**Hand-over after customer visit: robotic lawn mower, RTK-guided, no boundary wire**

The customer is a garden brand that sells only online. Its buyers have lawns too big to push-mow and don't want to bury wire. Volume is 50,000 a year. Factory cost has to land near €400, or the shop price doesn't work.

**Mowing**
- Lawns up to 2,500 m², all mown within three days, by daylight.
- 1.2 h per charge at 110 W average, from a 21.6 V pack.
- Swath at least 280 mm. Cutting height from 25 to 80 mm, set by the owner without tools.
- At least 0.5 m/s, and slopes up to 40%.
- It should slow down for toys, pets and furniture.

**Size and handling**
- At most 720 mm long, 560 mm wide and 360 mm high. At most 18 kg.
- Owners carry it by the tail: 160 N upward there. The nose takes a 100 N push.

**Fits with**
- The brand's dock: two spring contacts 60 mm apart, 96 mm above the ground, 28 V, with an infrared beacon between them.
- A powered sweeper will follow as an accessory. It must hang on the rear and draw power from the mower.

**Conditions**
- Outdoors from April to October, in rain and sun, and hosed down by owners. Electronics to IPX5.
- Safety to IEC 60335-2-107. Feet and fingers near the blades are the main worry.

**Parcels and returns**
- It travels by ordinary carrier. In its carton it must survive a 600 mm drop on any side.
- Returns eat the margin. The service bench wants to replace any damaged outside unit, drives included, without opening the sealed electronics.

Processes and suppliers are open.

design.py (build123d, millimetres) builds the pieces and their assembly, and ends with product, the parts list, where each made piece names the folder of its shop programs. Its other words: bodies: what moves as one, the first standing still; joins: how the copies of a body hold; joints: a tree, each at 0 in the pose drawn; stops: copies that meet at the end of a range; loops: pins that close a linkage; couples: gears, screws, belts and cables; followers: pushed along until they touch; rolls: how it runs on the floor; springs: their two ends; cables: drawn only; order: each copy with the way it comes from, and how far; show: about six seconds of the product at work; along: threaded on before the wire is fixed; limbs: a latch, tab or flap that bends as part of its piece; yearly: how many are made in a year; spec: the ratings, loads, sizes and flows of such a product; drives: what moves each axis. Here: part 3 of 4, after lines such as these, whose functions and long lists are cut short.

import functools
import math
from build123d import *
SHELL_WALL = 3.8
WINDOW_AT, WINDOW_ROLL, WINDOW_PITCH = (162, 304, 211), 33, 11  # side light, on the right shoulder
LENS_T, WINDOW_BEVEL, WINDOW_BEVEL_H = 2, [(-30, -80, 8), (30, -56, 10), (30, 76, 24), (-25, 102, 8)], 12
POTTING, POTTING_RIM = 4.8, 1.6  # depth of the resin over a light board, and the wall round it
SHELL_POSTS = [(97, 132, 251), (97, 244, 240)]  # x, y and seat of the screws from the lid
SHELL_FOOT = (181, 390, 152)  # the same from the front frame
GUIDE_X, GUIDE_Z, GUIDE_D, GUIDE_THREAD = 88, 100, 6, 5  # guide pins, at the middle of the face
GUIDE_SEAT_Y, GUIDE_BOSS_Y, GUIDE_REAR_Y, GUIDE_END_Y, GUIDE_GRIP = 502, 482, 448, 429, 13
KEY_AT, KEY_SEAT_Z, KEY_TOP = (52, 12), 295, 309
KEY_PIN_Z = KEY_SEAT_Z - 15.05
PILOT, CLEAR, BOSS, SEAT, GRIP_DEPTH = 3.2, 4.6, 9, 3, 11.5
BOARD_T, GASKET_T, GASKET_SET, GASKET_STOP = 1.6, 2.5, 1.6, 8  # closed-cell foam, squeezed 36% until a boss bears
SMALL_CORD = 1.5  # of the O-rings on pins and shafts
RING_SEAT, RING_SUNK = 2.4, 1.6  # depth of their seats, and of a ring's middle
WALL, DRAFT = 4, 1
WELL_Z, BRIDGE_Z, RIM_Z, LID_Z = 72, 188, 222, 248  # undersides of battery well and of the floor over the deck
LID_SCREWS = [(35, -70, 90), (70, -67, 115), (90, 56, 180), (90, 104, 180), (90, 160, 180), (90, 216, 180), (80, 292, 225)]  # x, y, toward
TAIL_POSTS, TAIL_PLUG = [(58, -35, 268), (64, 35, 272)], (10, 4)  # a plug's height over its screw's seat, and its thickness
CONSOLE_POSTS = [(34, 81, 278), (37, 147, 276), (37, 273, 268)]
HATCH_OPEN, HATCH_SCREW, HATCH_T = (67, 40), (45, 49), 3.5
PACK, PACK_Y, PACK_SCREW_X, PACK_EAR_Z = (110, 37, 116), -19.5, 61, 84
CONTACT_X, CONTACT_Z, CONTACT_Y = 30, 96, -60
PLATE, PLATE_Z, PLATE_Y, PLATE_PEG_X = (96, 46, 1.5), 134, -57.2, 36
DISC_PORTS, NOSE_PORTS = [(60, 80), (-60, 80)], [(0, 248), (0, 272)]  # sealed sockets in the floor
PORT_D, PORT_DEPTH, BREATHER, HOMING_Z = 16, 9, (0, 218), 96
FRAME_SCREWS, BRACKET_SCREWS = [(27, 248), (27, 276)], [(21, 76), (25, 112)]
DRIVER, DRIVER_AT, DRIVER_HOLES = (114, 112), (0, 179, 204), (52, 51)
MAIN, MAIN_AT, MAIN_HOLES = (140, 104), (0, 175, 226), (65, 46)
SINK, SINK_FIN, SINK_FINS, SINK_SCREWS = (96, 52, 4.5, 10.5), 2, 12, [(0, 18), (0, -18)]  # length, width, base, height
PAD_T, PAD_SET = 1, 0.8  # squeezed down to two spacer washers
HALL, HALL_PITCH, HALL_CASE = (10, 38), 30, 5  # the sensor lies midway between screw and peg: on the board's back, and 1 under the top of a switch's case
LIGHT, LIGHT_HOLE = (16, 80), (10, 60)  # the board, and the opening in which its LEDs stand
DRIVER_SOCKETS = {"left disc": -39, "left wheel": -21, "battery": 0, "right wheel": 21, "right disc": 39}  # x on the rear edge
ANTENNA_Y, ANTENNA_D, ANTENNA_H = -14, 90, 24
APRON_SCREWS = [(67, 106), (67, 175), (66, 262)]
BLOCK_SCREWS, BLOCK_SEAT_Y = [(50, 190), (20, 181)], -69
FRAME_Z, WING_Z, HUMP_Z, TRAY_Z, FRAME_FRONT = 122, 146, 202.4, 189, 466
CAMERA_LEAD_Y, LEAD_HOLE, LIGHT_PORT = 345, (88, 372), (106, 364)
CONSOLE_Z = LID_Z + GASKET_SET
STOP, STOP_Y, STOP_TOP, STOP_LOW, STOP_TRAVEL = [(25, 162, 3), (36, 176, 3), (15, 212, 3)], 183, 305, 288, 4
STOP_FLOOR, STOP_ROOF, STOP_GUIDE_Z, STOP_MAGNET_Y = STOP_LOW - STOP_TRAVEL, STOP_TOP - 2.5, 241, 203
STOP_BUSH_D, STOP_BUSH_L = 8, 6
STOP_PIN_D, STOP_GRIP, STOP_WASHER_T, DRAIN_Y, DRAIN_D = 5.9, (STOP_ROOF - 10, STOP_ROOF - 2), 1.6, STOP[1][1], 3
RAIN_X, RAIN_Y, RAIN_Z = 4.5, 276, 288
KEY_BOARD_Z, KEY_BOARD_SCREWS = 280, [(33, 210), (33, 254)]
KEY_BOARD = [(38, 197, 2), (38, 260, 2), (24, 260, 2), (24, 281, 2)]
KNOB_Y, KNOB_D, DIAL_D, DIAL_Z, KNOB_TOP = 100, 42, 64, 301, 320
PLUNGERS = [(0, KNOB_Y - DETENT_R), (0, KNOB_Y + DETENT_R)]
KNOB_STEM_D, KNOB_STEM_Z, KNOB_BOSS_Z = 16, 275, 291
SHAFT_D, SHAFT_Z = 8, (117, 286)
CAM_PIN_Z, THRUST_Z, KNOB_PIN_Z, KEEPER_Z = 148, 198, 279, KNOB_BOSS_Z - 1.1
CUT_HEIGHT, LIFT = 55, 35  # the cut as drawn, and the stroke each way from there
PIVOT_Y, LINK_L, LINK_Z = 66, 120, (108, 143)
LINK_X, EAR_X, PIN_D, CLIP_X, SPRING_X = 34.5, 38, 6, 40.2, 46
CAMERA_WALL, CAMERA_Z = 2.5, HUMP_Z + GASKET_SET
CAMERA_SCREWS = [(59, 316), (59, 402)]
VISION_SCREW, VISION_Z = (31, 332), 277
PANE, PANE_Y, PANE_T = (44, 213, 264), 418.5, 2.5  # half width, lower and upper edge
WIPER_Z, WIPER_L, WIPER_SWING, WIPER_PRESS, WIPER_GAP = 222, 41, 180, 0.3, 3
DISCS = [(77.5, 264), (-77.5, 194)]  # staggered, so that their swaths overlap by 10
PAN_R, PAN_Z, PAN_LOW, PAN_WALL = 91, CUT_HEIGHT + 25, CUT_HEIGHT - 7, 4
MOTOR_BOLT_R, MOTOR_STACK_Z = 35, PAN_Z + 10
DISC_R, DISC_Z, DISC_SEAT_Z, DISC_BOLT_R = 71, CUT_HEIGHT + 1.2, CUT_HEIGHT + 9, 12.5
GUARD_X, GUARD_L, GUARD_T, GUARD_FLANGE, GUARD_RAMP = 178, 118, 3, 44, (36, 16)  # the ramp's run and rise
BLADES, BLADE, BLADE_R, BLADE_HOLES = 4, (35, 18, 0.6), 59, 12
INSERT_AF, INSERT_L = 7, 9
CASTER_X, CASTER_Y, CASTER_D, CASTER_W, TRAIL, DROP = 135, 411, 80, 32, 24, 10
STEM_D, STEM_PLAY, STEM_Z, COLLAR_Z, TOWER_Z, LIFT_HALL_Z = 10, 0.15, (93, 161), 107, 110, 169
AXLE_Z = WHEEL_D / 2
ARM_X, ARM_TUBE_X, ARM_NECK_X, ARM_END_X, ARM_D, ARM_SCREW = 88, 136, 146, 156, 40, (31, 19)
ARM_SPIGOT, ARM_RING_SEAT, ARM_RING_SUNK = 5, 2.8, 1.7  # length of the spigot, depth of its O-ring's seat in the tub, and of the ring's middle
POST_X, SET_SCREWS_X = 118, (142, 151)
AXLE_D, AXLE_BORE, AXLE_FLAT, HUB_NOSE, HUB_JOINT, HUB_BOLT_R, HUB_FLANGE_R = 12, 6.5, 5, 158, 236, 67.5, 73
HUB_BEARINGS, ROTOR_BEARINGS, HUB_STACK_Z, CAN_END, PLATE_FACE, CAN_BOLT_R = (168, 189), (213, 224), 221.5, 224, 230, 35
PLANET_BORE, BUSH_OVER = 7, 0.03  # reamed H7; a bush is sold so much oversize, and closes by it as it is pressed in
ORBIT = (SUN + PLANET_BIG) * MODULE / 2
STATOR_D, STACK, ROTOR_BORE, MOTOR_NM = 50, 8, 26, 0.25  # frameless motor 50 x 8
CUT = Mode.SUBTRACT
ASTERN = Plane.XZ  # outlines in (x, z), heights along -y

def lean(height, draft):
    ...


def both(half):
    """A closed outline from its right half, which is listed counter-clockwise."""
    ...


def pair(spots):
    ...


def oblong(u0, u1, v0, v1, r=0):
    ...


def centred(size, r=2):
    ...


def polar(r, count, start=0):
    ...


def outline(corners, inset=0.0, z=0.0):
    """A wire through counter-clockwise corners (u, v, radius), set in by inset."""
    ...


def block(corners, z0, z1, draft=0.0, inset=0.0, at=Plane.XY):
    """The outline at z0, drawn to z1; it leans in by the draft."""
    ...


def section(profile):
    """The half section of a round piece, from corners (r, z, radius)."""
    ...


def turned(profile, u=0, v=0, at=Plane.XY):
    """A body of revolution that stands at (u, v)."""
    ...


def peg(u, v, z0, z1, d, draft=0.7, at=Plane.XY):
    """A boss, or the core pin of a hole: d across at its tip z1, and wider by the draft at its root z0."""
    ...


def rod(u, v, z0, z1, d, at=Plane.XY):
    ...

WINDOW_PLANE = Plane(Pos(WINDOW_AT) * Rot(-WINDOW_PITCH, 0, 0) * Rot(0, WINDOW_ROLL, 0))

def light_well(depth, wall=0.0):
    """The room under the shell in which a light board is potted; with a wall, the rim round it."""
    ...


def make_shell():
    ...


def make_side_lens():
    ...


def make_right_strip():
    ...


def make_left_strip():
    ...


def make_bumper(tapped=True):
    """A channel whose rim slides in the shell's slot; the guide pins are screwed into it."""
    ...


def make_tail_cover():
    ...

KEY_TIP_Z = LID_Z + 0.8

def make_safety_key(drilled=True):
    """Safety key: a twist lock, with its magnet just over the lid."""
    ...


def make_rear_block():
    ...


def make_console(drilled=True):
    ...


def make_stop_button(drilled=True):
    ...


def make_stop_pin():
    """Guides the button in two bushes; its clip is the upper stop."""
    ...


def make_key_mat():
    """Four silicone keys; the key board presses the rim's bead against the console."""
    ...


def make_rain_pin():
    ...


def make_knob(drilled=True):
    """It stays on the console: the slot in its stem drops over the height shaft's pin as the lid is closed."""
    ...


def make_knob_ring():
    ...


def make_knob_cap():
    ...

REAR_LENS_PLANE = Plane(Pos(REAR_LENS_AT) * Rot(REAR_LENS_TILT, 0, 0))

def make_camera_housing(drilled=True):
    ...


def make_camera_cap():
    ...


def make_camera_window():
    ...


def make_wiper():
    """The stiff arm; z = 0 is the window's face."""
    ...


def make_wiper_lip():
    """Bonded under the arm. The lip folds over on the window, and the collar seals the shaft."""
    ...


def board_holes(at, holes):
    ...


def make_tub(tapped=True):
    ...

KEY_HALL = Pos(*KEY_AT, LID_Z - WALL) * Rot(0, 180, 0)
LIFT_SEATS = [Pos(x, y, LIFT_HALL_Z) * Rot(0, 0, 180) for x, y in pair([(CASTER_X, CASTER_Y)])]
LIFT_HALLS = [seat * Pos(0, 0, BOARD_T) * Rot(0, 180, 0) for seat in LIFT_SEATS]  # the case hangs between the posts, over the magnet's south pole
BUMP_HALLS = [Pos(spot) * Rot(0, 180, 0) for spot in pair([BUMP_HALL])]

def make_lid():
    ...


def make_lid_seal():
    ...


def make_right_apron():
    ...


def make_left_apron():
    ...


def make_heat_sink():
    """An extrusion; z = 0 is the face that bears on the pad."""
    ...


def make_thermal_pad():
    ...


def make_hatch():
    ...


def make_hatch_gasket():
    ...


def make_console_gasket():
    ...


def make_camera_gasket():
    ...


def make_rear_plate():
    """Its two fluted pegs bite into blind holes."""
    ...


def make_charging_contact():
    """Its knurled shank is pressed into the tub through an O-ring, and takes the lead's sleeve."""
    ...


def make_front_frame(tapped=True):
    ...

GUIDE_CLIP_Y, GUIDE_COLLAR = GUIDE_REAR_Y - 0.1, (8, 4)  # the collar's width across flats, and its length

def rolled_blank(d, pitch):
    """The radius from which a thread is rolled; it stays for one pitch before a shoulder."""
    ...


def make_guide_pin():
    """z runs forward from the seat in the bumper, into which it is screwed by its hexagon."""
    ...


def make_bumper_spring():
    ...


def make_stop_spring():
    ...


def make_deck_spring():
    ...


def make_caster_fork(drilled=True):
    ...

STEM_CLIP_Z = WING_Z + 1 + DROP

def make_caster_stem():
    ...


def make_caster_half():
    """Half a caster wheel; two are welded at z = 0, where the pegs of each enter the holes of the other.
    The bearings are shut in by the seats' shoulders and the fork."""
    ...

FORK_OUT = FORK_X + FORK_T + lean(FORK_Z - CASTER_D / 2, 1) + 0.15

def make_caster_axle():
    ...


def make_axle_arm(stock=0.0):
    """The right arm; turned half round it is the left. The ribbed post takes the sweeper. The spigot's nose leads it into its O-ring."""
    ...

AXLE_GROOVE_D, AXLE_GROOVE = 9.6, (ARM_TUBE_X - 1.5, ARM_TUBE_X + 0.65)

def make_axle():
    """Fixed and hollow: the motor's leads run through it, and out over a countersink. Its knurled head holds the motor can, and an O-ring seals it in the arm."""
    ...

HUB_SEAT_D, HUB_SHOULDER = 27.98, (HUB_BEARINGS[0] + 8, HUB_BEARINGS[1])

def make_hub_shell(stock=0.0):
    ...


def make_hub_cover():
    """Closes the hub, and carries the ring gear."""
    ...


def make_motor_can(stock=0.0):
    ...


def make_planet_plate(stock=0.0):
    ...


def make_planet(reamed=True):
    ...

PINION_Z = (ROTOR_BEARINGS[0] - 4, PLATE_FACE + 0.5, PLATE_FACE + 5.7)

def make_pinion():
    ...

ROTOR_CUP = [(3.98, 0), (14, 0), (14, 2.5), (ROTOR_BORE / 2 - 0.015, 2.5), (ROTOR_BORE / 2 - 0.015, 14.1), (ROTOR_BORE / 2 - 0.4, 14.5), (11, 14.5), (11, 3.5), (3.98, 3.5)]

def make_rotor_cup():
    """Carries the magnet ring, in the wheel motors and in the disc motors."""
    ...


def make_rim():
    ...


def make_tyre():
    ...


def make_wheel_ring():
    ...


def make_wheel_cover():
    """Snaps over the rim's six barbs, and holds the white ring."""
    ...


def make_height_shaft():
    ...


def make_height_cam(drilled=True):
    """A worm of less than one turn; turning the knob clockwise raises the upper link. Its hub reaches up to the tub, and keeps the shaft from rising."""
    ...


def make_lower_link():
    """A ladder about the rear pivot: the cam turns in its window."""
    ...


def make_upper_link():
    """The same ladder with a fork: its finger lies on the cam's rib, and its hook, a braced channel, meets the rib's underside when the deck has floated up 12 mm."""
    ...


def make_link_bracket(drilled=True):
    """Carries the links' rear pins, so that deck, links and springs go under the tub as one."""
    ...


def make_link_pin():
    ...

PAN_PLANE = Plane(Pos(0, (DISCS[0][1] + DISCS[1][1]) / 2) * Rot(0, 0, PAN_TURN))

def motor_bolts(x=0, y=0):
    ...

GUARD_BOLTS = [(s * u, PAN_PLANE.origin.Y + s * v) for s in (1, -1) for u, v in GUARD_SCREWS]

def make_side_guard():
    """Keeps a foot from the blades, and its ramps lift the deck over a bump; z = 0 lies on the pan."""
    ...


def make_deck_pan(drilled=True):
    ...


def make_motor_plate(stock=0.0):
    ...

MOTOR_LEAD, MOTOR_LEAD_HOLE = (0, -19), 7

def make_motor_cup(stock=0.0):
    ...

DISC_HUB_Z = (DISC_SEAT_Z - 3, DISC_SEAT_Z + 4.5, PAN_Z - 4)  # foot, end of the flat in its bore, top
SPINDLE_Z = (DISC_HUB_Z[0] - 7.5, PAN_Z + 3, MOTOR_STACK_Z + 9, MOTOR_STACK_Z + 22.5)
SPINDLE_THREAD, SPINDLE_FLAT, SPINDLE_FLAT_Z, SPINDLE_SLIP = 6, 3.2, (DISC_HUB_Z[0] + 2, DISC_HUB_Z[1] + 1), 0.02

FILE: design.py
def make_spindle():
    """The hub slides on over its flat, and a nut clamps hub and lower bearing against the collar."""
    (z0, z1, z2, z3), (foot, end), r, slip = SPINDLE_Z, SPINDLE_FLAT_Z, SPINDLE_THREAD / 2, 4 - SPINDLE_SLIP / 2
    blank = rolled_blank(SPINDLE_THREAD, 1)
    with BuildPart() as spindle:
        revolve(section([(0, z0), (r - 0.6, z0), (r, z0 + 0.6), (r, foot - 1), (blank, foot - 1), (blank, foot), (3.6, foot), (slip, foot + 0.4), (slip, DISC_HUB_Z[2] - 0.5),
                         (4, DISC_HUB_Z[2]), (4, z1), (5, z1), (5, z2), (4, z2), (4, z3 - 0.4), (3.6, z3), (0, z3)]))
        add(block(oblong(SPINDLE_FLAT, 5, -5, 5), foot, end), mode=CUT)
    return spindle.part


def disc_hub_profile(stock=0.0):
    z, (foot, step, top) = DISC_SEAT_Z, DISC_HUB_Z
    return [(4.25, foot), (7.7, foot), (7.95, z), (22, z), (21.7, z + 5.5), (17.8, z + 5.5), (17.4, top - 1.2), (15.6, top - 1.2), (15.2, z + 5.5), (6.6, z + 5.5), (6.2, top),
            (4 - stock * 0.5, top), (4 - stock * 1.1, step), (4.1, step)]


def make_disc_hub(stock=0.0):
    """Its collar runs round the motor plate's boss as a labyrinth."""
    with BuildPart() as hub:
        revolve(section(disc_hub_profile(stock)))
        add(block(oblong(SPINDLE_FLAT + 0.1, 5, -3, 3), DISC_HUB_Z[1] + stock, DISC_HUB_Z[0], 0.5))  # the flat that drives it
        if not stock:
            add([rod(x, y, DISC_SEAT_Z, DISC_SEAT_Z + 5.5, 4) for x, y in polar(DISC_BOLT_R, 3)], mode=CUT)
    return hub.part


def disc_profile():
    z, seat = DISC_Z, DISC_SEAT_Z
    return [(8.05, seat), (8.1, seat - 3), (28, seat - 3, 10), (44, z, 10), (DISC_R, z), (DISC_R, z + 1.5), (DISC_R - 0.2, z + 5), (DISC_R - 2.4, z + 5), (DISC_R - 2.6, z + 3), (44.5, z + 3, 10), (28.5, seat, 10)]


def make_disc():
    """The blades' inserts are pressed in from above, and their heads hang on the bosses."""
    z, seat, pivots = DISC_Z, DISC_SEAT_Z, [Rot(0, 0, 360 / BLADES * k) * Pos(BLADE_R, 0) for k in range(BLADES)]
    with BuildPart() as disc:
        revolve(section(disc_profile()))
        add([p * peg(0, 0, z + 2, z + INSERT_L, 13.5, 1) for p in pivots])
        add([*[p * block(polar((INSERT_AF - 0.06) / math.sqrt(3), 6), z, z + INSERT_L) for p in pivots], *[rod(x, y, seat - 3, seat, 4.5) for x, y in polar(DISC_BOLT_R, 3)]], mode=CUT)
    return disc.part


BLADE_BEVEL = 15


def make_blade():
    """Ground on both long edges, and with two holes, so that it can be turned round."""
    length, width, t = BLADE
    run = t / math.tan(math.radians(BLADE_BEVEL))
    with BuildPart() as blade:
        with BuildSketch(Plane.YZ):
            Polygon((-width / 2, 0), (width / 2, 0), (width / 2 - run, t), (run - width / 2, t), align=None)
        extrude(amount=length / 2, both=True)
        with GridLocations(BLADE_HOLES, 0, 2, 1):
            Cylinder(3, 4, mode=CUT)
    return blade.part


def make_blade_screw():
    """Shoulder screw M4; z = 0 is the shoulder, which seats on the insert."""
    with BuildPart() as screw:
        revolve(section([(0, 7), (1.6, 7), (2, 6.6), (2, 1), (1.55, 1), (1.55, 0), (2.9, 0), (2.9, -1.4), (5, -1.4), (5, -4, 1.2), (0, -4)]))
        with BuildSketch(Plane.XY.offset(-4)):
            RegularPolygon(1.5, 6, major_radius=False)
        extrude(amount=2.2, mode=CUT)
    return screw.part


def board(corners, holes):
    with BuildPart() as bare:
        with BuildSketch():
            add(Face(outline(corners)))
            for x, y, d in holes:
                with Locations((x, y)):
                    Circle(d / 2, mode=CUT)
        extrude(amount=BOARD_T)
    return bare.part


BOARDS = {"driver": (centred(DRIVER), [(*p, 3.2) for p in board_holes((0, 0), DRIVER_HOLES) + SINK_SCREWS]),
          "main": (centred(MAIN), [(*p, 3.2) for p in board_holes((0, 0), MAIN_HOLES)]),
          "key": (both(KEY_BOARD), [*[(*p, 3.2) for p in pair(KEY_BOARD_SCREWS)], *[(*p, 2.2) for p in pair([(RAIN_X, RAIN_Y)])]]),
          "hall": (centred(HALL, 1), [(0, -HALL_PITCH / 2, 3.2), (0, HALL_PITCH / 2, 2.2)]),
          "light": (centred(LIGHT), [])}


def make_driver_board():
    corners, holes = BOARDS["driver"]
    pegs = [(x + s * 2.35, 5.3 - DRIVER[1] / 2, 3) for name, x in DRIVER_SOCKETS.items() if name != "battery" for s in (1, -1)]  # of the Micro-Fit 3.0 sockets
    return board(corners, holes + pegs)


def make_main_board():
    return board(*BOARDS["main"])


def make_key_board():
    return board(*BOARDS["key"])


def make_hall_board():
    return board(*BOARDS["hall"])


def make_light_board():
    return board(*BOARDS["light"])


# Bought parts

def ring(bore, outer, height):
    with BuildPart() as part:
        with BuildSketch():
            Circle(outer / 2)
            if bore:
                Circle(bore / 2, mode=CUT)
        extrude(amount=height)
    return part.part


@functools.cache
def screw(d, length, kind):
    """A thread-forming, pan-head, button-head or socket screw."""
    head, high, crown, point = {"tapping": (1.9, 0.83, 0.42, 0.8), "pan": (2, 0.8, 0.4, 0.12), "button": (1.9, 0.55, 0.46, 0.12), "socket": (1.83, 1, 0.1, 0.12)}[kind]
    tip = 0.1 * d if kind == "tapping" else 0.38 * d
    with BuildPart() as part:
        revolve(section([(0, -length), (tip, -length), (d / 2, point * d - length), (d / 2, 0), (head * d / 2, 0), (head * d / 2, high * d, crown * d), (0, high * d)]))
        with BuildSketch(Plane.XY.offset(high * d)):
            RegularPolygon(0.32 * d, 6, major_radius=False)
        extrude(amount=-0.35 * d, mode=CUT)
    return part.part


def bearing(bore, outer, width, split):
    """Inner and outer ring."""
    return ring(bore, split, width), ring(split + 0.1, outer, width)


def o_ring(bore, cord):
    with BuildPart() as part:
        Torus((bore + cord) / 2, cord / 2)
    return part.part


def e_clip(groove, outer, t):
    """Open toward +x."""
    with BuildPart() as part:
        with BuildSketch():
            Circle(outer / 2)
            Circle(groove / 2, mode=CUT)
            Polygon((0, -0.4 * groove), (outer, -0.55 * groove), (outer, 0.55 * groove), (0, 0.4 * groove), align=None, mode=CUT)
        extrude(amount=t)
    return part.part


def bush(bore, outer, length, flange, over=0.0):
    """The flange stands on z = 0; its length counts the flange."""
    r0, r1 = (bore + over) / 2 + 0.02, (outer + over) / 2
    with BuildPart() as part:
        revolve(section([(r0, 1 - length), (r1, 1 - length), (r1, 0), (flange / 2, 0), (flange / 2, 1), (r0, 1)]))
    return part.part


def make_tail_plug():
    """Closes the well over a tail screw, whose taper it shares."""
    up, t = TAIL_PLUG
    r = 4.75 + lean(up, 1) + 0.03
    with BuildPart() as part:
        revolve(section([(0, 0), (r, 0), (r + lean(t, 1), t), (0, t)]))
    return part.part


def make_set_screw():
    with BuildPart() as part:
        revolve(section([(0, -6), (1.9, -6), (2.5, -5.4), (2.5, 0), (0, 0)]))
        with BuildSketch():
            RegularPolygon(1.25, 6, major_radius=False)
        extrude(amount=-2.3, mode=CUT)
    return part.part


def make_insert():
    with BuildPart() as part:
        add([block(polar(INSERT_AF / math.sqrt(3), 6), 0, INSERT_L), rod(0, 0, INSERT_L, INSERT_L + 1, 10)])
        add(rod(0, 0, 0, INSERT_L + 1, 4), mode=CUT)
    return part.part


def make_flange_nut():
    with BuildPart() as part:
        add([block(polar(10 / math.sqrt(3), 6), 0, 6), turned([(0, 0), (7.1, 0), (7.1, 1.1), (5, 2), (0, 2)])])
        add(rod(0, 0, 0, 6, SPINDLE_THREAD), mode=CUT)
    return part.part


def make_thin_nut():
    with BuildPart() as part:
        with BuildSketch():
            RegularPolygon(9, 6, major_radius=False)
            Circle(6, mode=CUT)
        extrude(amount=6)
    return part.part


SOCKET_FLANGE, PLUG_END, LIGHT_PLUG_END, ELBOW = 3, 42, 32, (28, 26)  # the elbow's reach and height

def panel_socket(thread, flats, barrel):
    """z = 0 bears on the wall. The groove in its barrel keys the plug."""
    with BuildPart() as part:
        add([rod(0, 0, -8, 0, thread), block(polar(flats / math.sqrt(3), 6), 0, SOCKET_FLANGE), turned([(0, 0), (barrel / 2, 0), (barrel / 2, 12.4), (barrel / 2 - 0.6, 13), (0, 13)])])
        add(block(oblong(-1, 1, barrel / 2 - 1, barrel), SOCKET_FLANGE, 13), mode=CUT)
    return part.part


def plug(barrel, end=PLUG_END, elbow=False):
    """It latches on a socket's barrel, and lets go when its sleeve is pulled."""
    r, (reach, z) = barrel / 2 + 1.5, ELBOW
    with BuildPart() as part:
        tail = [(r - 0.5, z + 6.5, 2), (0, z + 6.5)] if elbow else [(r - 0.5, end - 12), (r - 2.5, end), (0, end)]
        revolve(section([(0, 13), (barrel / 2, 13), (barrel / 2, SOCKET_FLANGE + 0.5), (r, SOCKET_FLANGE + 0.5), (r, 17), (r - 0.5, 17), *tail]))
        add(block(oblong(-0.9, 0.9, barrel / 2 - 0.9, r - 1), SOCKET_FLANGE + 0.5, 13))
        if elbow:
            add(peg(0, z, 0, reach, 9, 3, ASTERN))
    return part.part


def make_hall_switch():
    """Either face of its flange lies on two posts; it senses through the top of its case, and its lead leaves by a long side."""
    with BuildPart() as part:
        add([block(centred(HALL, 1), 0, BOARD_T), block(centred((HALL[0], 20), 1), BOARD_T, HALL_CASE)])
        add([rod(x, y, 0, BOARD_T, d) for x, y, d in BOARDS["hall"][1]], mode=CUT)
    return part.part


def make_homing_eye():
    with BuildPart() as part:
        revolve(section([(0, -10), (6, -10), (6, 0), (8, 0), (8, 1.5, 0.8), (0, 1.5)]))
    return part.part


def potting(side):
    with BuildPart() as part:
        add(light_well(POTTING))
        add(block(centred(LIGHT), -SHELL_WALL, -SHELL_WALL - BOARD_T, at=WINDOW_PLANE), mode=CUT)
        if side < 0:
            mirror(about=Plane.YZ, mode=Mode.REPLACE)
    return part.part


def grommet(hole, bore, panel, lip=1.5):
    with BuildPart() as part:
        r = hole / 2
        revolve(section([(bore / 2, -1.5), (r + lip, -1.5), (r + lip, 0), (r, 0), (r, panel), (r + lip, panel), (r + lip, panel + 1.5), (bore / 2, panel + 1.5)]))
    return part.part


def make_breather():
    with BuildPart() as part:
        revolve(section([(3.5, -8), (6, -8), (6, 0), (8, 0), (8, 7, 2), (0, 7), (0, 1), (3.5, 1)]))
        with BuildSketch():
            RegularPolygon(8.5, 6, major_radius=False)
            Circle(4, mode=CUT)
        extrude(amount=3)
    return part.part


def make_shaft_seal():
    with BuildPart() as part:
        revolve(section([(13.65, 0), (14, 0.7), (14, 6.3), (13.65, 7), (12.8, 7), (12.6, 2), (9.6, 2), (9.9, 6.6), (9.1, 6.6), (7.5, 5), (8.9, 2), (9, 0)]))
    return part.part


def make_stator():
    with BuildPart() as part:
        add(ring(35, STATOR_D, STACK))
        with Locations((0, 0, STACK / 2)):
            with PolarLocations(17.5, 18):
                Box(2.4, 1.2, STACK, mode=CUT)  # slot mouths between the teeth
    return part.part


def make_windings():
    with BuildPart() as part:
        for z in (-4, STACK):
            revolve(section([(18.8, z, 1), (23.3, z, 1), (23.3, z + 4, 1), (18.8, z + 4, 1)]))
    return part.part


def make_hall_ring():
    """The motor's own board with its three Hall sensors."""
    with BuildPart() as part:
        revolve(section([(17.9, STACK + 4), (23, STACK + 4), (23, STACK + 5.2), (17.9, STACK + 5.2)]), revolution_arc=180)
    return part.part


def make_magnet_ring():
    with BuildPart() as part:
        add(Pos(0, 0, -2) * ring(ROTOR_BORE, 33.8, STACK + 4))
        with Locations((0, 0, STACK / 2)):
            with PolarLocations(16.9, 20):
                Box(4.2, 0.5, STACK + 4, mode=CUT)  # between the magnets
    return part.part


def make_plunger_body():
    with BuildPart() as part:
        revolve(section([(0, -12), (2.5, -12), (2.5, 0), (1.46, 0), (1.46, -0.18), (1.55, -0.18), (1.55, -7.4), (0, -7.4)]))
        with Locations((0, 0, -12)):
            Box(6, 0.8, 1.8, mode=CUT)
    return part.part


def make_plunger_ball():
    with BuildPart() as part:
        with Locations((0, 0, -0.6)):
            Sphere(1.5)
    return part.part


def make_battery():
    (w, d, h), z = PACK, WELL_Z + 3
    with BuildPart() as part:
        add(block(centred((w, d), 6), z, z + h))
        add(block(oblong(-PACK_SCREW_X - 5, PACK_SCREW_X + 5, -6, 6, 4), PACK_EAR_Z, PACK_EAR_Z + SEAT))
        add(block(oblong(20, 36, -4, 4), z + h, z + h + 7))  # socket
        add([rod(x, 0, PACK_EAR_Z, PACK_EAR_Z + SEAT, CLEAR) for x in (PACK_SCREW_X, -PACK_SCREW_X)], mode=CUT)
    return part.part


def make_antenna():
    with BuildPart() as part:
        revolve(section([(0, -12), (6, -12), (6, 0), (ANTENNA_D / 2, 0), (ANTENNA_D / 2 - 2, ANTENNA_H - 3, 9), (0, ANTENNA_H)]))
    return part.part


def make_stereo_camera():
    """Two lenses on a bar, and the processor behind it under the fins."""
    x, y = VISION_SCREW
    with BuildPart() as part:
        add([block(oblong(-40, 40, 315, 400, 2), 256, 262), block(oblong(-42, 42, 394, 406, 2), 234, 262), block(oblong(-38, 38, y - 8, y + 8, 2), 262, 268)])
        add([*[rod(u, v, 268, VISION_Z, 7) for u, v in pair([(x, y)])], *[rod(u, 243, -406, -412, 14, ASTERN) for u in (25, -25)]])
        add([rod(u, v, VISION_Z - 6, VISION_Z, 3) for u, v in pair([(x, y)])], mode=CUT)
    return part.part


def make_rear_camera():
    with BuildPart() as part:
        revolve(section([(0, -12), (6.95, -12), (6.95, 0), (9.5, 0), (9.5, 2, 1), (5.5, 2), (5, 1), (0, 2.5)]))
    return part.part


def make_wiper_motor():
    with BuildPart() as part:
        add([block(centred((12, 10), 1), 0, -9), rod(0, 0, -9, -24, 12) & block(centred((12, 10), 0), 0, -30), rod(0, 0, 0, 0.8, 4), rod(0, 0, -24, -29, 6)])  # the last is its encoder
        add([block(oblong(x - 0.2, x + 0.2, -0.9, 0.9), -24, -27) for x in (4, -4)])  # terminals
        add([rod(0, 0, -3, 1, 3.05), *[rod(x, 0, -2.5, 0, 1.6) for x in (4.5, -4.5)]], mode=CUT)
    return part.part


def make_wiper_shaft():
    with BuildPart() as part:
        add(rod(0, 0, -3, 10, 3))
        add(block(oblong(-2, -1, -2, 2), 1, 10), mode=CUT)
    return part.part


# Where things stand
UP, FORWARD, OUTWARD = Rot(180, 0, 0), Rot(90, 0, 0), Rot(0, 90, 0)  # a screw driven up, driven forward, driven in from the right
SIDES = (Location(), Rot(0, 0, 180))
HUBS = [side * Pos(0, 0, AXLE_Z) * OUTWARD for side in SIDES]
MOTORS = [Pos(x, y) for x, y in DISCS]
CASTERS = [Pos(x, y) for x, y in pair([(CASTER_X, CASTER_Y)])]
CASTER_HUBS = [c * Pos(0, -TRAIL, CASTER_D / 2) for c in CASTERS]
STATORS = [h * Pos(0, 0, HUB_STACK_Z) * UP for h in HUBS] + [m * Pos(0, 0, MOTOR_STACK_Z) for m in MOTORS]
PLANETS = [h * Rot(0, 0, 120 * k) * Pos(ORBIT, 0) for h in HUBS for k in range(3)]
BLADE_PIVOTS = [m * Rot(0, 0, 360 / BLADES * k) * Pos(BLADE_R, 0) for m in MOTORS for k in range(BLADES)]
PIVOTS = [(y, z) for y in (PIVOT_Y, PIVOT_Y + LINK_L) for z in LINK_Z]
GUIDES = [Pos(x, 0, z) * Rot(-90, 0, 0) for x, z in pair([(GUIDE_X, GUIDE_Z)])]
SHOULDERS = [WINDOW_PLANE.location, Pos(-WINDOW_AT[0], *WINDOW_AT[1:]) * Rot(-WINDOW_PITCH, 0, 0) * Rot(0, -WINDOW_ROLL, 0)]
HALL_SEATS = [*LIFT_SEATS, *BUMP_HALLS, KEY_HALL]
WIPER = Pos(0, PANE_Y, WIPER_Z) * Rot(-90, 0, 0) * Rot(0, 0, 180)
SPRING_TILT = math.degrees(math.atan2(LINK_Z[1] - LINK_Z[0], LINK_L))

if __name__ == "__main__":
    housing_screw, board_screw = screw(4.2, 13, "tapping"), screw(2.9, 9.5, "tapping")
    inner_6001, outer_6001 = bearing(12, 28, 8, 17.1)
    inner_688, outer_688 = bearing(8, 16, 5, 10.6)
    inner_608, outer_608 = bearing(8, 22, 7, 12.5)
    magnet, clip_5, pin_o_ring = ring(0, 6, 3), e_clip(5, 11, 0.7), o_ring(6, SMALL_CORD)
    lens, hall_board, light_board, link_pin = make_side_lens(), make_hall_board(), make_light_board(), make_link_pin()
    arm, axle, hub_shell, hub_cover, can, planet_plate = make_axle_arm(), make_axle(), make_hub_shell(), make_hub_cover(), make_motor_can(), make_planet_plate()
    planet, pinion, rotor_cup, rim, tyre, wheel_ring, wheel_cover = make_planet(), make_pinion(), make_rotor_cup(), make_rim(), make_tyre(), make_wheel_ring(), make_wheel_cover()
    stator, windings, hall_ring, magnet_ring = make_stator(), make_windings(), make_hall_ring(), make_magnet_ring()
    motor_cup, motor_plate, spindle, disc_hub, disc = make_motor_cup(), make_motor_plate(), make_spindle(), make_disc_hub(), make_disc()
    side_guard = make_side_guard()
    blade, blade_screw, fork, stem, half, caster_axle = make_blade(), make_blade_screw(), make_caster_fork(), make_caster_stem(), make_caster_half(), make_caster_axle()
    contact, rain_pin, guide_pin, insert = make_charging_contact(), make_rain_pin(), make_guide_pin(), make_insert()
    hall_switch, port_socket = make_hall_switch(), panel_socket(PORT_D, 19, 12)
    assembly = Compound(children=[
        Location() * make_tub(),  # Tub-1
        Location() * make_lid(),  # Lid-1
        Location() * make_lid_seal(),  # Lid seal-1
        Location() * make_front_frame(),  # Front frame-1
        Location() * make_right_apron(),  # Right apron-1
        Location() * make_left_apron(),  # Left apron-1
        *[Pos(x, y, BRIDGE_Z - WALL) * UP * housing_screw for x, y in pair(APRON_SCREWS)],  # Apron screw
        Location() * make_shell(),  # Shell-1
        Location() * make_tail_cover(),  # Tail cover-1
        Location() * make_rear_block(),  # Rear block-1
        Pos(0, PLATE_Y, PLATE_Z) * FORWARD * make_rear_plate(),  # Rear plate-1
        *[Pos(x, CONTACT_Y, CONTACT_Z) * FORWARD * contact for x in (CONTACT_X, -CONTACT_X)],  # Charging contact
        *[Pos(x, CONTACT_Y + RING_SUNK, CONTACT_Z) * FORWARD * pin_o_ring for x in (CONTACT_X, -CONTACT_X)],  # Contact O-ring
        SHOULDERS[0] * lens,  # Side lens-1
        SHOULDERS[1] * Pos(0, 0, LENS_T) * Rot(0, 180, 0) * lens,  # Side lens-2
        *[s * Pos(0, 0, -SHELL_WALL - BOARD_T) * light_board for s in SHOULDERS],  # Light board
        Location() * potting(1),  # Right potting-1
        Location() * potting(-1),  # Left potting-1
        *[Pos(x, y, WING_Z) * panel_socket(8, 11, 7) for x, y in pair([LIGHT_PORT])],  # Light socket
        *[Pos(x, y, WING_Z) * plug(7, LIGHT_PLUG_END) for x, y in pair([LIGHT_PORT])],  # Light plug
        Location() * make_right_strip(),  # Right strip-1
        Location() * make_left_strip(),  # Left strip-1
        *[Pos(x, y, RIM_Z - SEAT) * UP * housing_screw for x, y, _ in pair(LID_SCREWS)],  # Lid screw
        *[Pos(x, y, z - SEAT) * UP * housing_screw for x, y, z in pair([*SHELL_POSTS, SHELL_FOOT])],  # Shell screw
        *[Pos(x, y, z + SEAT) * housing_screw for x, y, z in pair(TAIL_POSTS)],  # Tail screw
        *[Pos(x, y, z + SEAT + TAIL_PLUG[0]) * make_tail_plug() for x, y, z in pair(TAIL_POSTS)],  # Tail plug
        *[Pos(x, y, z - SEAT) * UP * housing_screw for x, y, z in pair(CONSOLE_POSTS)],  # Console screw
        *[Pos(x, y, BRIDGE_Z - WALL) * UP * housing_screw for x, y in pair(FRAME_SCREWS)],  # Frame screw
        *[Pos(x, BLOCK_SEAT_Y - SEAT, z) * FORWARD * housing_screw for x, z in pair(BLOCK_SCREWS)],  # Block screw
        *[Pos(x, y, BRIDGE_Z) * UP * port_socket for x, y in DISC_PORTS],  # Disc socket
        *[Pos(x, y, BRIDGE_Z) * UP * plug(12, elbow=True) for x, y in DISC_PORTS],  # Disc plug
        *[Pos(x, y, BRIDGE_Z) * side * UP * port_socket for (x, y), side in zip(NOSE_PORTS, SIDES)],  # Nose socket
        *[Pos(x, y, BRIDGE_Z) * side * UP * plug(12) for (x, y), side in zip(NOSE_PORTS, SIDES)],  # Nose plug
        Pos(0, CONTACT_Y, HOMING_Z) * FORWARD * make_homing_eye(),  # Homing eye-1
        Pos(*BREATHER, BRIDGE_Z) * UP * make_breather(),  # Breather-1
        Location() * make_hatch(),  # Hatch-1
        Pos(0, 0, WELL_Z - (GASKET_T + GASKET_SET) / 2) * make_hatch_gasket(),  # Hatch gasket-1
        *[Pos(x, y, WELL_Z - GASKET_SET - HATCH_T) * UP * screw(4.2, 16, "tapping") for x, y in board_holes((0, 0), HATCH_SCREW)],  # Hatch screw
        Pos(0, PACK_Y) * make_battery(),  # Battery-1
        *[Pos(x, PACK_Y, PACK_EAR_Z + SEAT) * housing_screw for x in (PACK_SCREW_X, -PACK_SCREW_X)],  # Battery screw
        Pos(DRIVER_AT) * make_driver_board(),  # Driver board-1
        Pos(DRIVER_AT) * Pos(0, 0, -(PAD_T + PAD_SET) / 2) * make_thermal_pad(),  # Thermal pad-1
        Pos(DRIVER_AT) * Pos(0, 0, -PAD_SET) * make_heat_sink(),  # Heat sink-1
        *[Pos(DRIVER_AT) * Pos(x, y, -PAD_SET) * ring(3.2, 9, PAD_SET) for x, y in SINK_SCREWS],  # Sink spacer
        *[Pos(DRIVER_AT) * Pos(x, y, BOARD_T) * screw(3, 6, "button") for x, y in SINK_SCREWS],  # Sink screw
        Pos(MAIN_AT) * make_main_board(),  # Main board-1
        *[Pos(x, y, at[2] + BOARD_T) * board_screw for at, holes in ((DRIVER_AT, DRIVER_HOLES), (MAIN_AT, MAIN_HOLES)) for x, y in board_holes(at, holes)],  # Board screw
        *[place * hall_switch for place in LIFT_HALLS + BUMP_HALLS],  # Hall switch
        KEY_HALL * hall_board,  # Hall board-1
        *[place * Pos(0, -HALL_PITCH / 2, BOARD_T) * board_screw for place in HALL_SEATS],  # Hall screw
        Pos(0, ANTENNA_Y, LID_Z) * make_antenna(),  # Antenna-1
        Pos(0, ANTENNA_Y, LID_Z - WALL) * UP * make_thin_nut(),  # Antenna nut-1
        Pos(KEY_AT) * make_safety_key(),  # Safety key-1
        Pos(*KEY_AT, KEY_PIN_Z) * OUTWARD * Pos(0, 0, -7) * ring(1, 2, 14),  # Key pin-1
        Pos(*KEY_AT, KEY_TIP_Z) * magnet,  # Key magnet-1
        Pos(*KEY_AT, KEY_SEAT_Z + 0.8) * o_ring(22, 2),  # Key O-ring-1
        Location() * make_console(),  # Console-1
        Pos(0, 0, CONSOLE_Z - (GASKET_T + GASKET_SET) / 2) * make_console_gasket(),  # Console gasket-1
        Location() * make_key_mat(),  # Key mat-1
        Pos(0, 0, KEY_BOARD_Z - BOARD_T) * make_key_board(),  # Key board-1
        *[Pos(x, y, KEY_BOARD_Z - BOARD_T) * UP * board_screw for x, y in pair(KEY_BOARD_SCREWS)],  # Key board screw
        *[Pos(x, RAIN_Y, RAIN_Z) * rain_pin for x in (RAIN_X, -RAIN_X)],  # Rain pin
        Location() * make_stop_button(),  # Stop button-1
        Pos(0, STOP_Y) * make_stop_pin(),  # Stop pin-1
        Pos(0, STOP_Y, STOP_FLOOR + STOP_WASHER_T) * make_stop_spring(),  # Stop spring-1
        Pos(0, STOP_MAGNET_Y, STOP_LOW + 0.2) * magnet,  # Stop magnet-1
        Pos(0, STOP_Y, STOP_FLOOR) * ring(6.4, 18, STOP_WASHER_T),  # Stop washer-1
        Pos(0, STOP_Y, STOP_FLOOR - RING_SUNK) * pin_o_ring,  # Stop O-ring-1
        *[Pos(0, STOP_Y, z) * ring(6.07, STOP_BUSH_D + BUSH_OVER, STOP_BUSH_L) for z in (STOP_GUIDE_Z, STOP_FLOOR - RING_SEAT - STOP_BUSH_L)],  # Stop bush
        Pos(0, STOP_Y, STOP_GUIDE_Z - 0.72) * Rot(0, 0, -90) * clip_5,  # Stop clip-1
        Pos(0, KNOB_Y) * make_knob(),  # Knob-1
        Pos(0, KNOB_Y) * make_knob_ring(),  # Knob ring-1
        Pos(0, KNOB_Y) * make_knob_cap(),  # Knob cap-1
        Pos(-10, KNOB_Y, KEEPER_Z) * OUTWARD * ring(1, 2, 20),  # Keeper pin-1
        Pos(0, KNOB_Y, DIAL_Z - RING_SUNK) * o_ring(KNOB_STEM_D, SMALL_CORD),  # Knob O-ring-1
        Pos(0, KNOB_Y) * make_height_shaft(),  # Height shaft-1
        Pos(0, KNOB_Y) * make_height_cam(),  # Height cam-1
        Pos(0, KNOB_Y + 8, CAM_PIN_Z) * FORWARD * ring(1.7, 3, 16),  # Cam pin-1
        Pos(0, KNOB_Y + 6, THRUST_Z + 3.1) * FORWARD * ring(1.7, 3, 20),  # Thrust pin-1
        Pos(-8, KNOB_Y, KNOB_PIN_Z) * OUTWARD * ring(1.4, 2.5, 16),  # Knob pin-1
        Pos(0, KNOB_Y, THRUST_Z) * ring(8.4, 16, 1.6),  # Thrust washer-1
        Pos(0, KNOB_Y, THRUST_Z - RING_SUNK) * o_ring(SHAFT_D, SMALL_CORD),  # Shaft O-ring-1
        *[Pos(x, y, DIAL_Z + 0.15) * make_plunger_body() for x, y in PLUNGERS],  # Plunger body
        *[Pos(x, y, DIAL_Z + 0.15) * make_plunger_ball() for x, y in PLUNGERS],  # Plunger ball
        Location() * make_camera_housing(),  # Camera housing-1
        Location() * make_camera_cap(),  # Camera cap-1
        Pos(0, PANE_Y + PANE_T, 0) * FORWARD * make_camera_window(),  # Camera window-1
        Pos(0, 0, CAMERA_Z - (GASKET_T + GASKET_SET) / 2) * make_camera_gasket(),  # Camera gasket-1
        *[Pos(x, y, CAMERA_Z + 3) * housing_screw for x, y in pair(CAMERA_SCREWS)],  # Camera screw
        Location() * make_stereo_camera(),  # Stereo camera-1
        *[Pos(x, y, 284) * ring(3.2, 7, 0.5) for x, y in pair([VISION_SCREW])],  # Vision seal
        *[Pos(x, y, 284.5) * screw(3, 12, "button") for x, y in pair([VISION_SCREW])],  # Vision screw
        REAR_LENS_PLANE.location * make_rear_camera(),  # Rear camera-1
        Pos(0, CAMERA_LEAD_Y, HUMP_Z - WALL) * grommet(8, 5, WALL),  # Camera grommet-1
        WIPER * make_wiper_motor(),  # Wiper motor-1
        WIPER * make_wiper_shaft(),  # Wiper shaft-1
        *[WIPER * Pos(x, 0, PANE_T) * screw(1.6, 4, "pan") for x in (4.5, -4.5)],  # Wiper screw
        WIPER * Pos(0, 0, PANE_T) * make_wiper(),  # Wiper-1
        WIPER * Pos(0, 0, PANE_T) * make_wiper_lip(),  # Wiper lip-1
        Location() * make_bumper(),  # Bumper-1
        *[g * Pos(0, 0, GUIDE_SEAT_Y) * guide_pin for g in GUIDES],  # Guide pin
        *[g * Pos(0, 0, GUIDE_BOSS_Y) * make_bumper_spring() for g in GUIDES],  # Bumper spring
        *[g * Pos(0, 0, GUIDE_CLIP_Y - 0.72) * Rot(0, 0, -90) * clip_5 for g in GUIDES],  # Guide clip
        *[g * Pos(0, 0, GUIDE_END_Y - 3) * magnet for g in GUIDES],  # Bumper magnet
        *[side * arm for side in SIDES],  # Axle arm
        *[h * Pos(0, 0, ARM_X - ARM_RING_SUNK) * o_ring(37.5, 2) for h in HUBS],  # Arm O-ring
        *[h * Pos(u, v, ARM_X + 4) * screw(4.8, 16, "tapping") for h in HUBS for u, v in board_holes((0, 0), ARM_SCREW[::-1])],  # Arm screw
        *[h * Pos(AXLE_FLAT + 6, 0, z) * OUTWARD * make_set_screw() for h in HUBS for z in SET_SCREWS_X],  # Axle set screw
        *[h * axle for h in HUBS],  # Axle
        *[h * Pos(0, 0, sum(AXLE_GROOVE) / 2) * o_ring(9.5, SMALL_CORD) for h in HUBS],  # Axle O-ring
        *[h * hub_shell for h in HUBS],  # Hub shell
        *[h * Pos(0, 0, HUB_NOSE + 1) * make_shaft_seal() for h in HUBS],  # Hub seal
        *[h * Pos(0, 0, ARM_END_X) * ring(AXLE_D, 15, HUB_BEARINGS[0] - ARM_END_X) for h in HUBS],  # Seal sleeve
        *[h * Pos(0, 0, z) * inner_6001 for h in HUBS for z in HUB_BEARINGS],  # Hub bearing inner
        *[h * Pos(0, 0, z) * outer_6001 for h in HUBS for z in HUB_BEARINGS],  # Hub bearing outer
        *[h * Pos(0, 0, HUB_SHOULDER[0]) * ring(12.1, 16, HUB_SHOULDER[1] - HUB_SHOULDER[0]) for h in HUBS],  # Hub spacer
        *[h * can for h in HUBS],  # Motor can
        *[s * stator for s in STATORS],  # Stator
        *[s * windings for s in STATORS],  # Windings
        *[s * hall_ring for s in STATORS],  # Motor Hall ring
        *[s * magnet_ring for s in STATORS],  # Rotor
        *[h * Pos(0, 0, PINION_Z[0]) * rotor_cup for h in HUBS],  # Rotor cup
        *[m * Pos(0, 0, SPINDLE_Z[2] + ROTOR_CUP[-1][1]) * UP * rotor_cup for m in MOTORS],  # Rotor cup
        *[h * planet_plate for h in HUBS],  # Planet plate
        *[h * Pos(0, 0, z) * inner_688 for h in HUBS for z in ROTOR_BEARINGS],  # Rotor bearing inner
        *[h * Pos(0, 0, z) * outer_688 for h in HUBS for z in ROTOR_BEARINGS],  # Rotor bearing outer
        *[h * Pos(0, 0, ROTOR_BEARINGS[0] + 5) * ring(8.1, 10.5, 6) for h in HUBS],  # Rotor spacer
        *[h * Pos(0, 0, ROTOR_BEARINGS[0] - 0.5) * ring(8.1, 10.5, 0.5) for h in HUBS],  # Rotor shim
        *[h * pinion for h in HUBS],  # Pinion
        *[h * Pos(x, y, PLATE_FACE) * screw(3, 10, "socket") for h in HUBS for x, y in polar(CAN_BOLT_R, 3, 60)],  # Can screw
        *[p * Pos(0, 0, CAN_END) * ring(0, 5, 18) for p in PLANETS],  # Planet pin
        *[p * Pos(0, 0, PLATE_FACE + 1.2) * UP * bush(5, PLANET_BORE, 11, 11, BUSH_OVER) for p in PLANETS],  # Planet bush
        *[p * planet for p in PLANETS],  # Planet
        *[h * Pos(0, 0, HUB_JOINT + 0.75) * o_ring(119, 2) for h in HUBS],  # Hub O-ring
        *[h * hub_cover for h in HUBS],  # Hub cover
        *[h * Pos(x, y, HUB_JOINT + 4) * screw(3, 8, "button") for h in HUBS for x, y in polar(HUB_BOLT_R, 4, 45)],  # Hub screw
        *[h * rim for h in HUBS],  # Rim
        *[h * tyre for h in HUBS],  # Tyre
        *[h * Pos(x, y, HUB_JOINT + 7) * screw(4, 12, "button") for h in HUBS for x, y in polar(HUB_BOLT_R, 4)],  # Wheel screw
        *[h * wheel_ring for h in HUBS],  # Wheel ring
        *[h * wheel_cover for h in HUBS],  # Wheel cover
        *[c * Pos(0, 0, z) * way * bush(10, 12, 10, 18) for c in CASTERS for z, way in ((TOWER_Z, UP), (WING_Z, Location()))],  # Stem bush
        *[c * fork for c in CASTERS],  # Caster fork
        *[c * stem for c in CASTERS],  # Caster stem
        *[c * Pos(0, 0, STEM_CLIP_Z + 0.02) * Rot(0, 0, 180) * e_clip(8, 16, 1) for c in CASTERS],  # Stem clip
        *[c * Pos(0, 0, STEM_Z[1]) * magnet for c in CASTERS],  # Lift magnet
        *[c * side * OUTWARD * half for c in CASTER_HUBS for side in SIDES],  # Caster half
        *[c * side * OUTWARD * Pos(0, 0, CASTER_W / 2 - 7) * inner_608 for c in CASTER_HUBS for side in SIDES],  # Caster bearing inner
        *[c * side * OUTWARD * Pos(0, 0, CASTER_W / 2 - 7) * outer_608 for c in CASTER_HUBS for side in SIDES],  # Caster bearing outer
        *[c * side * OUTWARD * Pos(0, 0, CASTER_W / 2) * ring(8.2, 12, 2.3) for c in CASTER_HUBS for side in SIDES],  # Caster spacer
        *[c * OUTWARD * Pos(0, 0, 7 - CASTER_W / 2) * ring(8.2, 12, CASTER_W - 14) for c in CASTER_HUBS],  # Caster sleeve
        *[c * OUTWARD * caster_axle for c in CASTER_HUBS],  # Caster axle
        *[c * OUTWARD * Pos(0, 0, -FORK_OUT - 0.92) * Rot(0, 0, 180) * e_clip(7, 14, 0.9) for c in CASTER_HUBS],  # Caster clip
        Location() * make_link_bracket(),  # Link bracket-1
        *[Pos(x, y, BRIDGE_Z - WALL) * UP * housing_screw for x, y in pair(BRACKET_SCREWS)],  # Bracket screw
        Pos(0, PIVOT_Y, LINK_Z[0]) * make_lower_link(),  # Lower link-1
        Pos(0, PIVOT_Y, LINK_Z[1]) * make_upper_link(),  # Upper link-1
        *[Pos(0, y, z) * side * OUTWARD * Pos(0, 0, LINK_X) * bush(6, 8, 8, 12) for y, z in PIVOTS for side in SIDES],  # Link bush
        *[Pos(0, y, z) * OUTWARD * link_pin for y, z in PIVOTS],  # Link pin
        *[Pos(0, y, z) * side * OUTWARD * Pos(0, 0, CLIP_X + 0.02) * Rot(0, 0, 180) * clip_5 for y, z in PIVOTS for side in SIDES],  # Link clip
        *[Pos(x, PIVOT_Y, LINK_Z[1]) * Rot(-90 - SPRING_TILT, 0, 0) * Pos(0, 0, PIN_D / 2) * make_deck_spring() for x in (SPRING_X, -SPRING_X)],  # Deck spring
        Location() * make_deck_pan(),  # Deck pan-1
        *[Pos(0, PAN_PLANE.origin.Y, PAN_Z) * side * side_guard for side in SIDES],  # Side guard
        *[Pos(x, y, PAN_Z + GUARD_T) * housing_screw for x, y in GUARD_BOLTS],  # Guard screw
        *[m * motor_cup for m in MOTORS],  # Motor cup
        *[m * motor_plate for m in MOTORS],  # Motor plate

        *[m * Pos(*MOTOR_LEAD, MOTOR_STACK_Z + 18) * grommet(MOTOR_LEAD_HOLE, 5.5, 3, 1) for m in MOTORS],  # Motor grommet
        *[m * Pos(0, 0, z) * inner_608 for m in MOTORS for z in (PAN_Z - 4, MOTOR_STACK_Z + 16)],  # Spindle bearing inner
        *[m * Pos(0, 0, z) * outer_608 for m in MOTORS for z in (PAN_Z - 4, MOTOR_STACK_Z + 16)],  # Spindle bearing outer
        *[m * spindle for m in MOTORS],  # Spindle
        *[Pos(x, y, PAN_Z - PAN_WALL) * UP * screw(4, 12, "button") for d in DISCS for x, y in motor_bolts(*d)],  # Motor screw
        *[m * disc_hub for m in MOTORS],  # Disc hub
        *[m * Pos(0, 0, DISC_HUB_Z[0]) * UP * make_flange_nut() for m in MOTORS],  # Spindle nut
        *[m * Pos(0, 0, SPINDLE_Z[2] + ROTOR_CUP[-1][1]) * ring(8.1, 11, 3.5) for m in MOTORS],  # Spindle spacer
        *[m * disc for m in MOTORS],  # Disc
        *[m * Pos(x, y, DISC_SEAT_Z - 3) * UP * screw(4, 8, "button") for m in MOTORS for x, y in polar(DISC_BOLT_R, 3)],  # Disc screw
        *[b * Pos(0, 0, DISC_Z) * insert for b in BLADE_PIVOTS],  # Blade insert
        *[b * Pos(BLADE_HOLES / 2, 0, CUT_HEIGHT - 0.15) * blade for b in BLADE_PIVOTS],  # Blade
        *[b * Pos(0, 0, DISC_Z) * blade_screw for b in BLADE_PIVOTS],  # Blade screw
    ])


WHITE, BLACK, SOOT = "#f1f2f4 plastic", "#1d1e21 plastic", "#26272a paint"
MADE = {
    ("ASA", WHITE): ["Shell", "Tail cover", "Camera cap", "Wheel ring", "Knob ring"],
    ("ASA", "#f2c41a plastic"): ["Right strip", "Left strip"],
    ("ASA", "#c8202c plastic"): ["Stop button"],
    ("ASA", "#d9dce0 plastic"): ["Knob cap"],
    ("ASA", "#2a2b2e plastic"): ["Wheel cover", "Knob", "Safety key"],
    ("PC-ABS", "#2c2f36 plastic"): ["Console"],
    ("PC", "#16262a plastic"): ["Side lens"],
    ("PC", "#10141c plastic"): ["Camera window"],
    ("PC", "#d3d8dc plastic"): ["Rear plate"],
    ("PP", "#2b2c30 plastic"): ["Bumper"],
    ("PP-GF30", BLACK): ["Tub", "Lid", "Right apron", "Left apron", "Rear block", "Hatch"],
    ("PA6-GF30", BLACK): ["Front frame", "Deck pan", "Rim", "Upper link", "Lower link", "Link bracket", "Disc", "Caster fork", "Hub cover", "Wiper"],
    ("PA6", BLACK): ["Caster half"],
    ("acetal (POM)", "#e8e4d8 plastic"): ["Height cam"],
    ("alloy steel 42CrMo4", "steel"): ["Planet"],
    ("TPU", "#333438 plastic"): ["Tyre"],
    ("silicone", "#44474d plastic"): ["Key mat", "Thermal pad"],
    ("rubber EPDM", "black rubber"): ["Wiper lip"],
    ("foam", "black rubber"): ["Hatch gasket", "Console gasket", "Camera gasket"],  # closed-cell EPDM
    ("aluminium A380", SOOT): ["Axle arm", "Hub shell", "Camera housing"],
    ("aluminium A380", "aluminium"): ["Motor can", "Planet plate", "Motor cup", "Motor plate", "Disc hub"],
    ("aluminium 6063-T6", "aluminium"): ["Heat sink"],
    ("steel DC01", SOOT): ["Side guard"],
    ("stainless steel 303", "stainless steel"): ["Axle"],
    ("stainless steel 304", "stainless steel"): ["Guide pin", "Stop pin", "Caster stem", "Caster axle", "Link pin", "Blade screw", "Spindle", "Height shaft", "Bumper spring", "Stop spring", "Deck spring"],
    ("stainless steel 420", "stainless steel"): ["Blade"],
    ("case-hardening steel 16MnCr5", "steel"): ["Pinion"],
    ("free-cutting steel 11SMnPb30", "steel"): ["Rotor cup"],
    ("brass C260", "nickel"): ["Charging contact", "Rain pin"],
    ("FR4", "green"): ["Driver board", "Main board", "Key board", "Hall board", "Light board"],
}
# Metric screws in wheels, discs and motors, and the blades' shoulder screws, have a locking patch; the plungers have thread sealant; the gears are greased, the cam runs dry
# The key's O-ring is of soft silicone, the others of nitrile. Each magnet has its south pole toward its sensor, the bumper's to the rear
STANDARD = {
    "TAPPING 4.2x13": ["Lid screw", "Shell screw", "Tail screw", "Console screw", "Frame screw", "Block screw", "Battery screw", "Camera screw", "Apron screw", "Guard screw", "Bracket screw"],
    "TAPPING 4.2x16": ["Hatch screw"], "TAPPING 4.8x16": ["Arm screw"], "TAPPING 2.9x9.5": ["Board screw", "Hall screw", "Key board screw"],
    "ISO7380 M4x8": ["Disc screw"], "ISO7380 M4x12": ["Wheel screw", "Motor screw"],
    "ISO7380 M3x6": ["Sink screw"], "ISO7380 M3x8": ["Hub screw"], "ISO7380 M3x12": ["Vision screw"], "ISO4762 M3x10": ["Can screw"], "ISO7045 M1.6x4": ["Wiper screw"], "ISO4026 M5x6": ["Axle set screw"],
    "ISO4035 M12x1.5": ["Antenna nut"], "ISO7089 M8": ["Thrust washer"], "ISO2338 5x18": ["Planet pin"], "NYLON M3": ["Vision seal"],
    "DIN6799 5": ["Guide clip", "Link clip", "Stop clip"], "DIN6799 7": ["Caster clip"], "DIN6799 8": ["Stem clip"],
    "MAGNET 6x3": ["Key magnet", "Stop magnet", "Bumper magnet", "Lift magnet"],
    "ORING 6x1.5": ["Stop O-ring", "Contact O-ring"], "ORING 8x1.5": ["Shaft O-ring"], "ORING 9.5x1.5": ["Axle O-ring"], "ORING 16x1.5": ["Knob O-ring"],
    "ORING 22x2": ["Key O-ring"], "ORING 37.5x2": ["Arm O-ring"], "ORING 119x2": ["Hub O-ring"],
}
MOTOR = "frameless torque motor 50 x 8, bore 26, 0.25 N m, Hall sensors, wound for 21.6 V"
PLUNGER, WIPER_MOTOR = "ball plunger M5 x 12, slot, steel, strong spring, 12 to 22 N", "wiper gear motor 12 x 10 x 29 with encoder, D shaft 3 x 10, 6 V 0.4 A, 30 rpm"
DISC_PLUG, NOSE_PLUG, LIGHT_PLUG = (f"push-pull, keyed, IP67, {poles}" for poles in ("3 poles 10 A and 5 poles 1 A", "8 poles 2 A", "3 poles 2 A"))


def bought(name, material, finish, grams, **more):
    return {"bought": name, "material": material, "finish": finish, "grams": grams, **more}


def thread(male, d, pitch, a, b):
    return {"male": male, "d": d, "pitch": pitch, "from": list(a), "to": list(b)}


UNITS = {
    "Stator": bought(MOTOR, "laminated silicon steel", "steel", 39.6),
    "Windings": bought(MOTOR, "copper, potted", "copper", 43),
    "Motor Hall ring": bought(MOTOR, "glass-epoxy board", "green", 1.9),
    "Rotor": bought(MOTOR, "steel ring with neodymium magnets", "nickel", 32.5),
    "Battery": bought("lithium-ion pack 21.6 V 6.6 Ah, 18 cells in a hard case, with protection board, thermistor and 20 A fuse", "ABS", "#30343c plastic", 1050),
    "Antenna": bought("RTK antenna with receiver, 90 x 24, 5 V 1 W, sealed M12 stud", "ASA", "#e4e4e0 plastic", 170, threads=[thread(True, 12, 1.5, (0, 0, 0), (0, 0, -12))]),
    "Homing eye": bought("infrared docking receiver, two 38 kHz eyes, 3.3 V, sealed M12 stud", "PC", "#10141c plastic", 2, threads=[thread(True, 12, 1.5, (0, 0, 0), (0, 0, -10))]),
    "Hall switch": bought("sealed Hall switch on a flange 38 x 10 x 5, sensing through its top, unipolar 18 mT, open collector, 3.3 V, IP67, moulded-in lead", "PBT", BLACK, 2),
    **{f"{name} socket": bought(f"panel socket M{d} with seal and leads, {kind}", "nylon", BLACK, grams, threads=[thread(True, d, pitch, (0, 0, 0), (0, 0, -8))])
       for name, kind, d, pitch, grams in (("Disc", DISC_PLUG, PORT_D, 1.5, 7), ("Nose", NOSE_PLUG, PORT_D, 1.5, 6), ("Light", LIGHT_PLUG, 8, 1.25, 2))},
    **{f"{name} plug": bought(f"{form} cable plug, {kind}", "nylon", BLACK, grams)
       for name, form, kind, grams in (("Disc", "angled", DISC_PLUG, 9), ("Nose", "straight", NOSE_PLUG, 8), ("Light", "straight", LIGHT_PLUG, 3))},
    **{f"{hand} potting": bought("polyurethane potting resin, two parts, poured", "polyurethane resin", BLACK, 9) for hand in ("Right", "Left")},
    "Blade insert": bought("hexagon press-in insert with head, M4, 7 across flats x 10, head 10", "brass", "brass", 2.8, threads=[thread(False, 4, 0.7, (0, 0, 0), (0, 0, INSERT_L + 1))]),
    "Spindle nut": bought("serrated flange nut M6, DIN 6923, stainless", "stainless steel", "stainless steel", 3.5, threads=[thread(False, SPINDLE_THREAD, 1, (0, 0, 0), (0, 0, 6))]),
    "Stereo camera": bought("stereo camera module with vision processor, 12 V 5 W", "aluminium", "#202226 paint", 150,
                            threads=[thread(False, 3, 0.5, (x, y, VISION_Z), (x, y, VISION_Z - 6)) for x, y in pair([VISION_SCREW])]),
    "Rear camera": bought("sealed wide-angle camera module 14 mm, 3.3 V", "aluminium", "#0c0d10 paint", 6),
    "Wiper motor": bought(WIPER_MOTOR, "steel", "steel", 8.5, threads=[thread(False, 1.6, 0.35, (x, 0, 0), (x, 0, -1.5)) for x in (4.5, -4.5)]),
    "Wiper shaft": bought(WIPER_MOTOR, "steel", "steel", 0.7),
    "Plunger body": bought(PLUNGER, "mild steel", "blackened steel", 1.4, threads=[thread(True, 5, 0.8, (0, 0, -12), (0, 0, 0))]),
    "Plunger ball": bought(PLUNGER, "hardened steel", "hardened steel", 0.11),
    **{f"{name} bearing {part}": bought(f"ball bearing {size}", "bearing steel", "steel", grams)
       for name, size, masses in (("Hub", "6001-2RS, 12 x 28 x 8", (7, 15)), ("Rotor", "688-2RS, 8 x 16 x 5", (1.3, 2.7)), ("Spindle", "608-2RS, 8 x 22 x 7", (4, 8)), ("Caster", "608-2RS, 8 x 22 x 7", (4, 8)))
       for part, grams in zip(("inner", "outer"), masses)},
    "Lid seal": bought("endless silicone sealing cord 4 mm, 980 long", "silicone", "#b9c4c9 plastic", 14),
    "Hub seal": bought("rotary shaft seal 15 x 28 x 7, type A, nbr", "rubber", "black rubber", 6),
    "Seal sleeve": bought("hardened and ground inner ring 12 x 15 x 12, stainless", "stainless steel", "stainless steel", 6),
    "Camera grommet": bought("rubber grommet for an 8 mm hole, 8 x 5, 4 mm panel", "rubber", "black rubber", 0.45, flexible=True),
    "Motor grommet": bought("rubber grommet for a 7 mm hole, 7 x 5.5, 3 mm panel", "rubber", "black rubber", 0.25, flexible=True),
    "Stem bush": bought("flanged plain bush 10 x 12 x 10, flange 18, plastic", "filled pa6 with solid lubricant", "dark grey plastic", 0.7),
    "Link bush": bought("flanged plain bush 6 x 8 x 8, flange 12, plastic", "acetal", "dark grey plastic", 0.35),
    "Stop bush": bought("plain sleeve bush 6 x 8 x 6, plastic", "filled pa6 with solid lubricant", "dark grey plastic", 0.2),
    "Hub spacer": bought("bearing spacer 12 x 16 x 13", "mild steel", "steel", 8.8),
    "Spindle spacer": bought("bearing spacer 8 x 11 x 3.5", "mild steel", "steel", 1.2),
    "Rotor spacer": bought("bearing spacer 8 x 10.5 x 6", "mild steel", "steel", 1.7),
    "Rotor shim": bought("shim washer 8 x 10.5 x 0.5", "mild steel", "steel", 0.14),
    "Caster spacer": bought("bearing spacer 8 x 12 x 2.3", "stainless steel", "stainless steel", 1.1),
    "Caster sleeve": bought("bearing spacer 8 x 12 x 18", "stainless steel", "stainless steel", 8.5),
    "Planet bush": bought("flanged plain bush 5 x 7 x 11, flange 11, plastic", "filled pa6 with solid lubricant", "dark grey plastic", 0.4),
    "Stop washer": bought("large washer ISO7093 M6, 18 x 1.6, stainless", "stainless steel", "stainless steel", 2.8),
    "Tail plug": bought("tapered rubber plug 10 x 4", "rubber", "black rubber", 0.4),
    "Sink spacer": bought("plastic washer M3, 3.2 x 9 x 0.8, wide, nylon", "pa66", "white nylon", 0.05),
    "Breather": bought("pressure equalising plug M12 x 1.5 with membrane and seal, IP68", "nylon", "dark grey plastic", 2.5, threads=[thread(True, 12, 1.5, (0, 0, 0), (0, 0, -8))]),
    **{name: bought(f"spring pin ISO 8752 {size}", "stainless spring steel", "stainless steel", grams)
       for name, size, grams in (("Cam pin", "3 x 16", 0.6), ("Thrust pin", "3 x 20", 0.75), ("Knob pin", "2.5 x 16", 0.45), ("Keeper pin", "2 x 20", 0.35), ("Key pin", "2 x 14", 0.25))},
}
PIECES = {**{n: {"folder": n.lower().replace(" ", "_"), "material": m, "finish": f} for (m, f), names in MADE.items() for n in names},
          **{n: {"bought": size} for size, names in STANDARD.items() for n in names}, **UNITS}


def one(k, *names):
    return [f"{name}-{k}" for name in names]
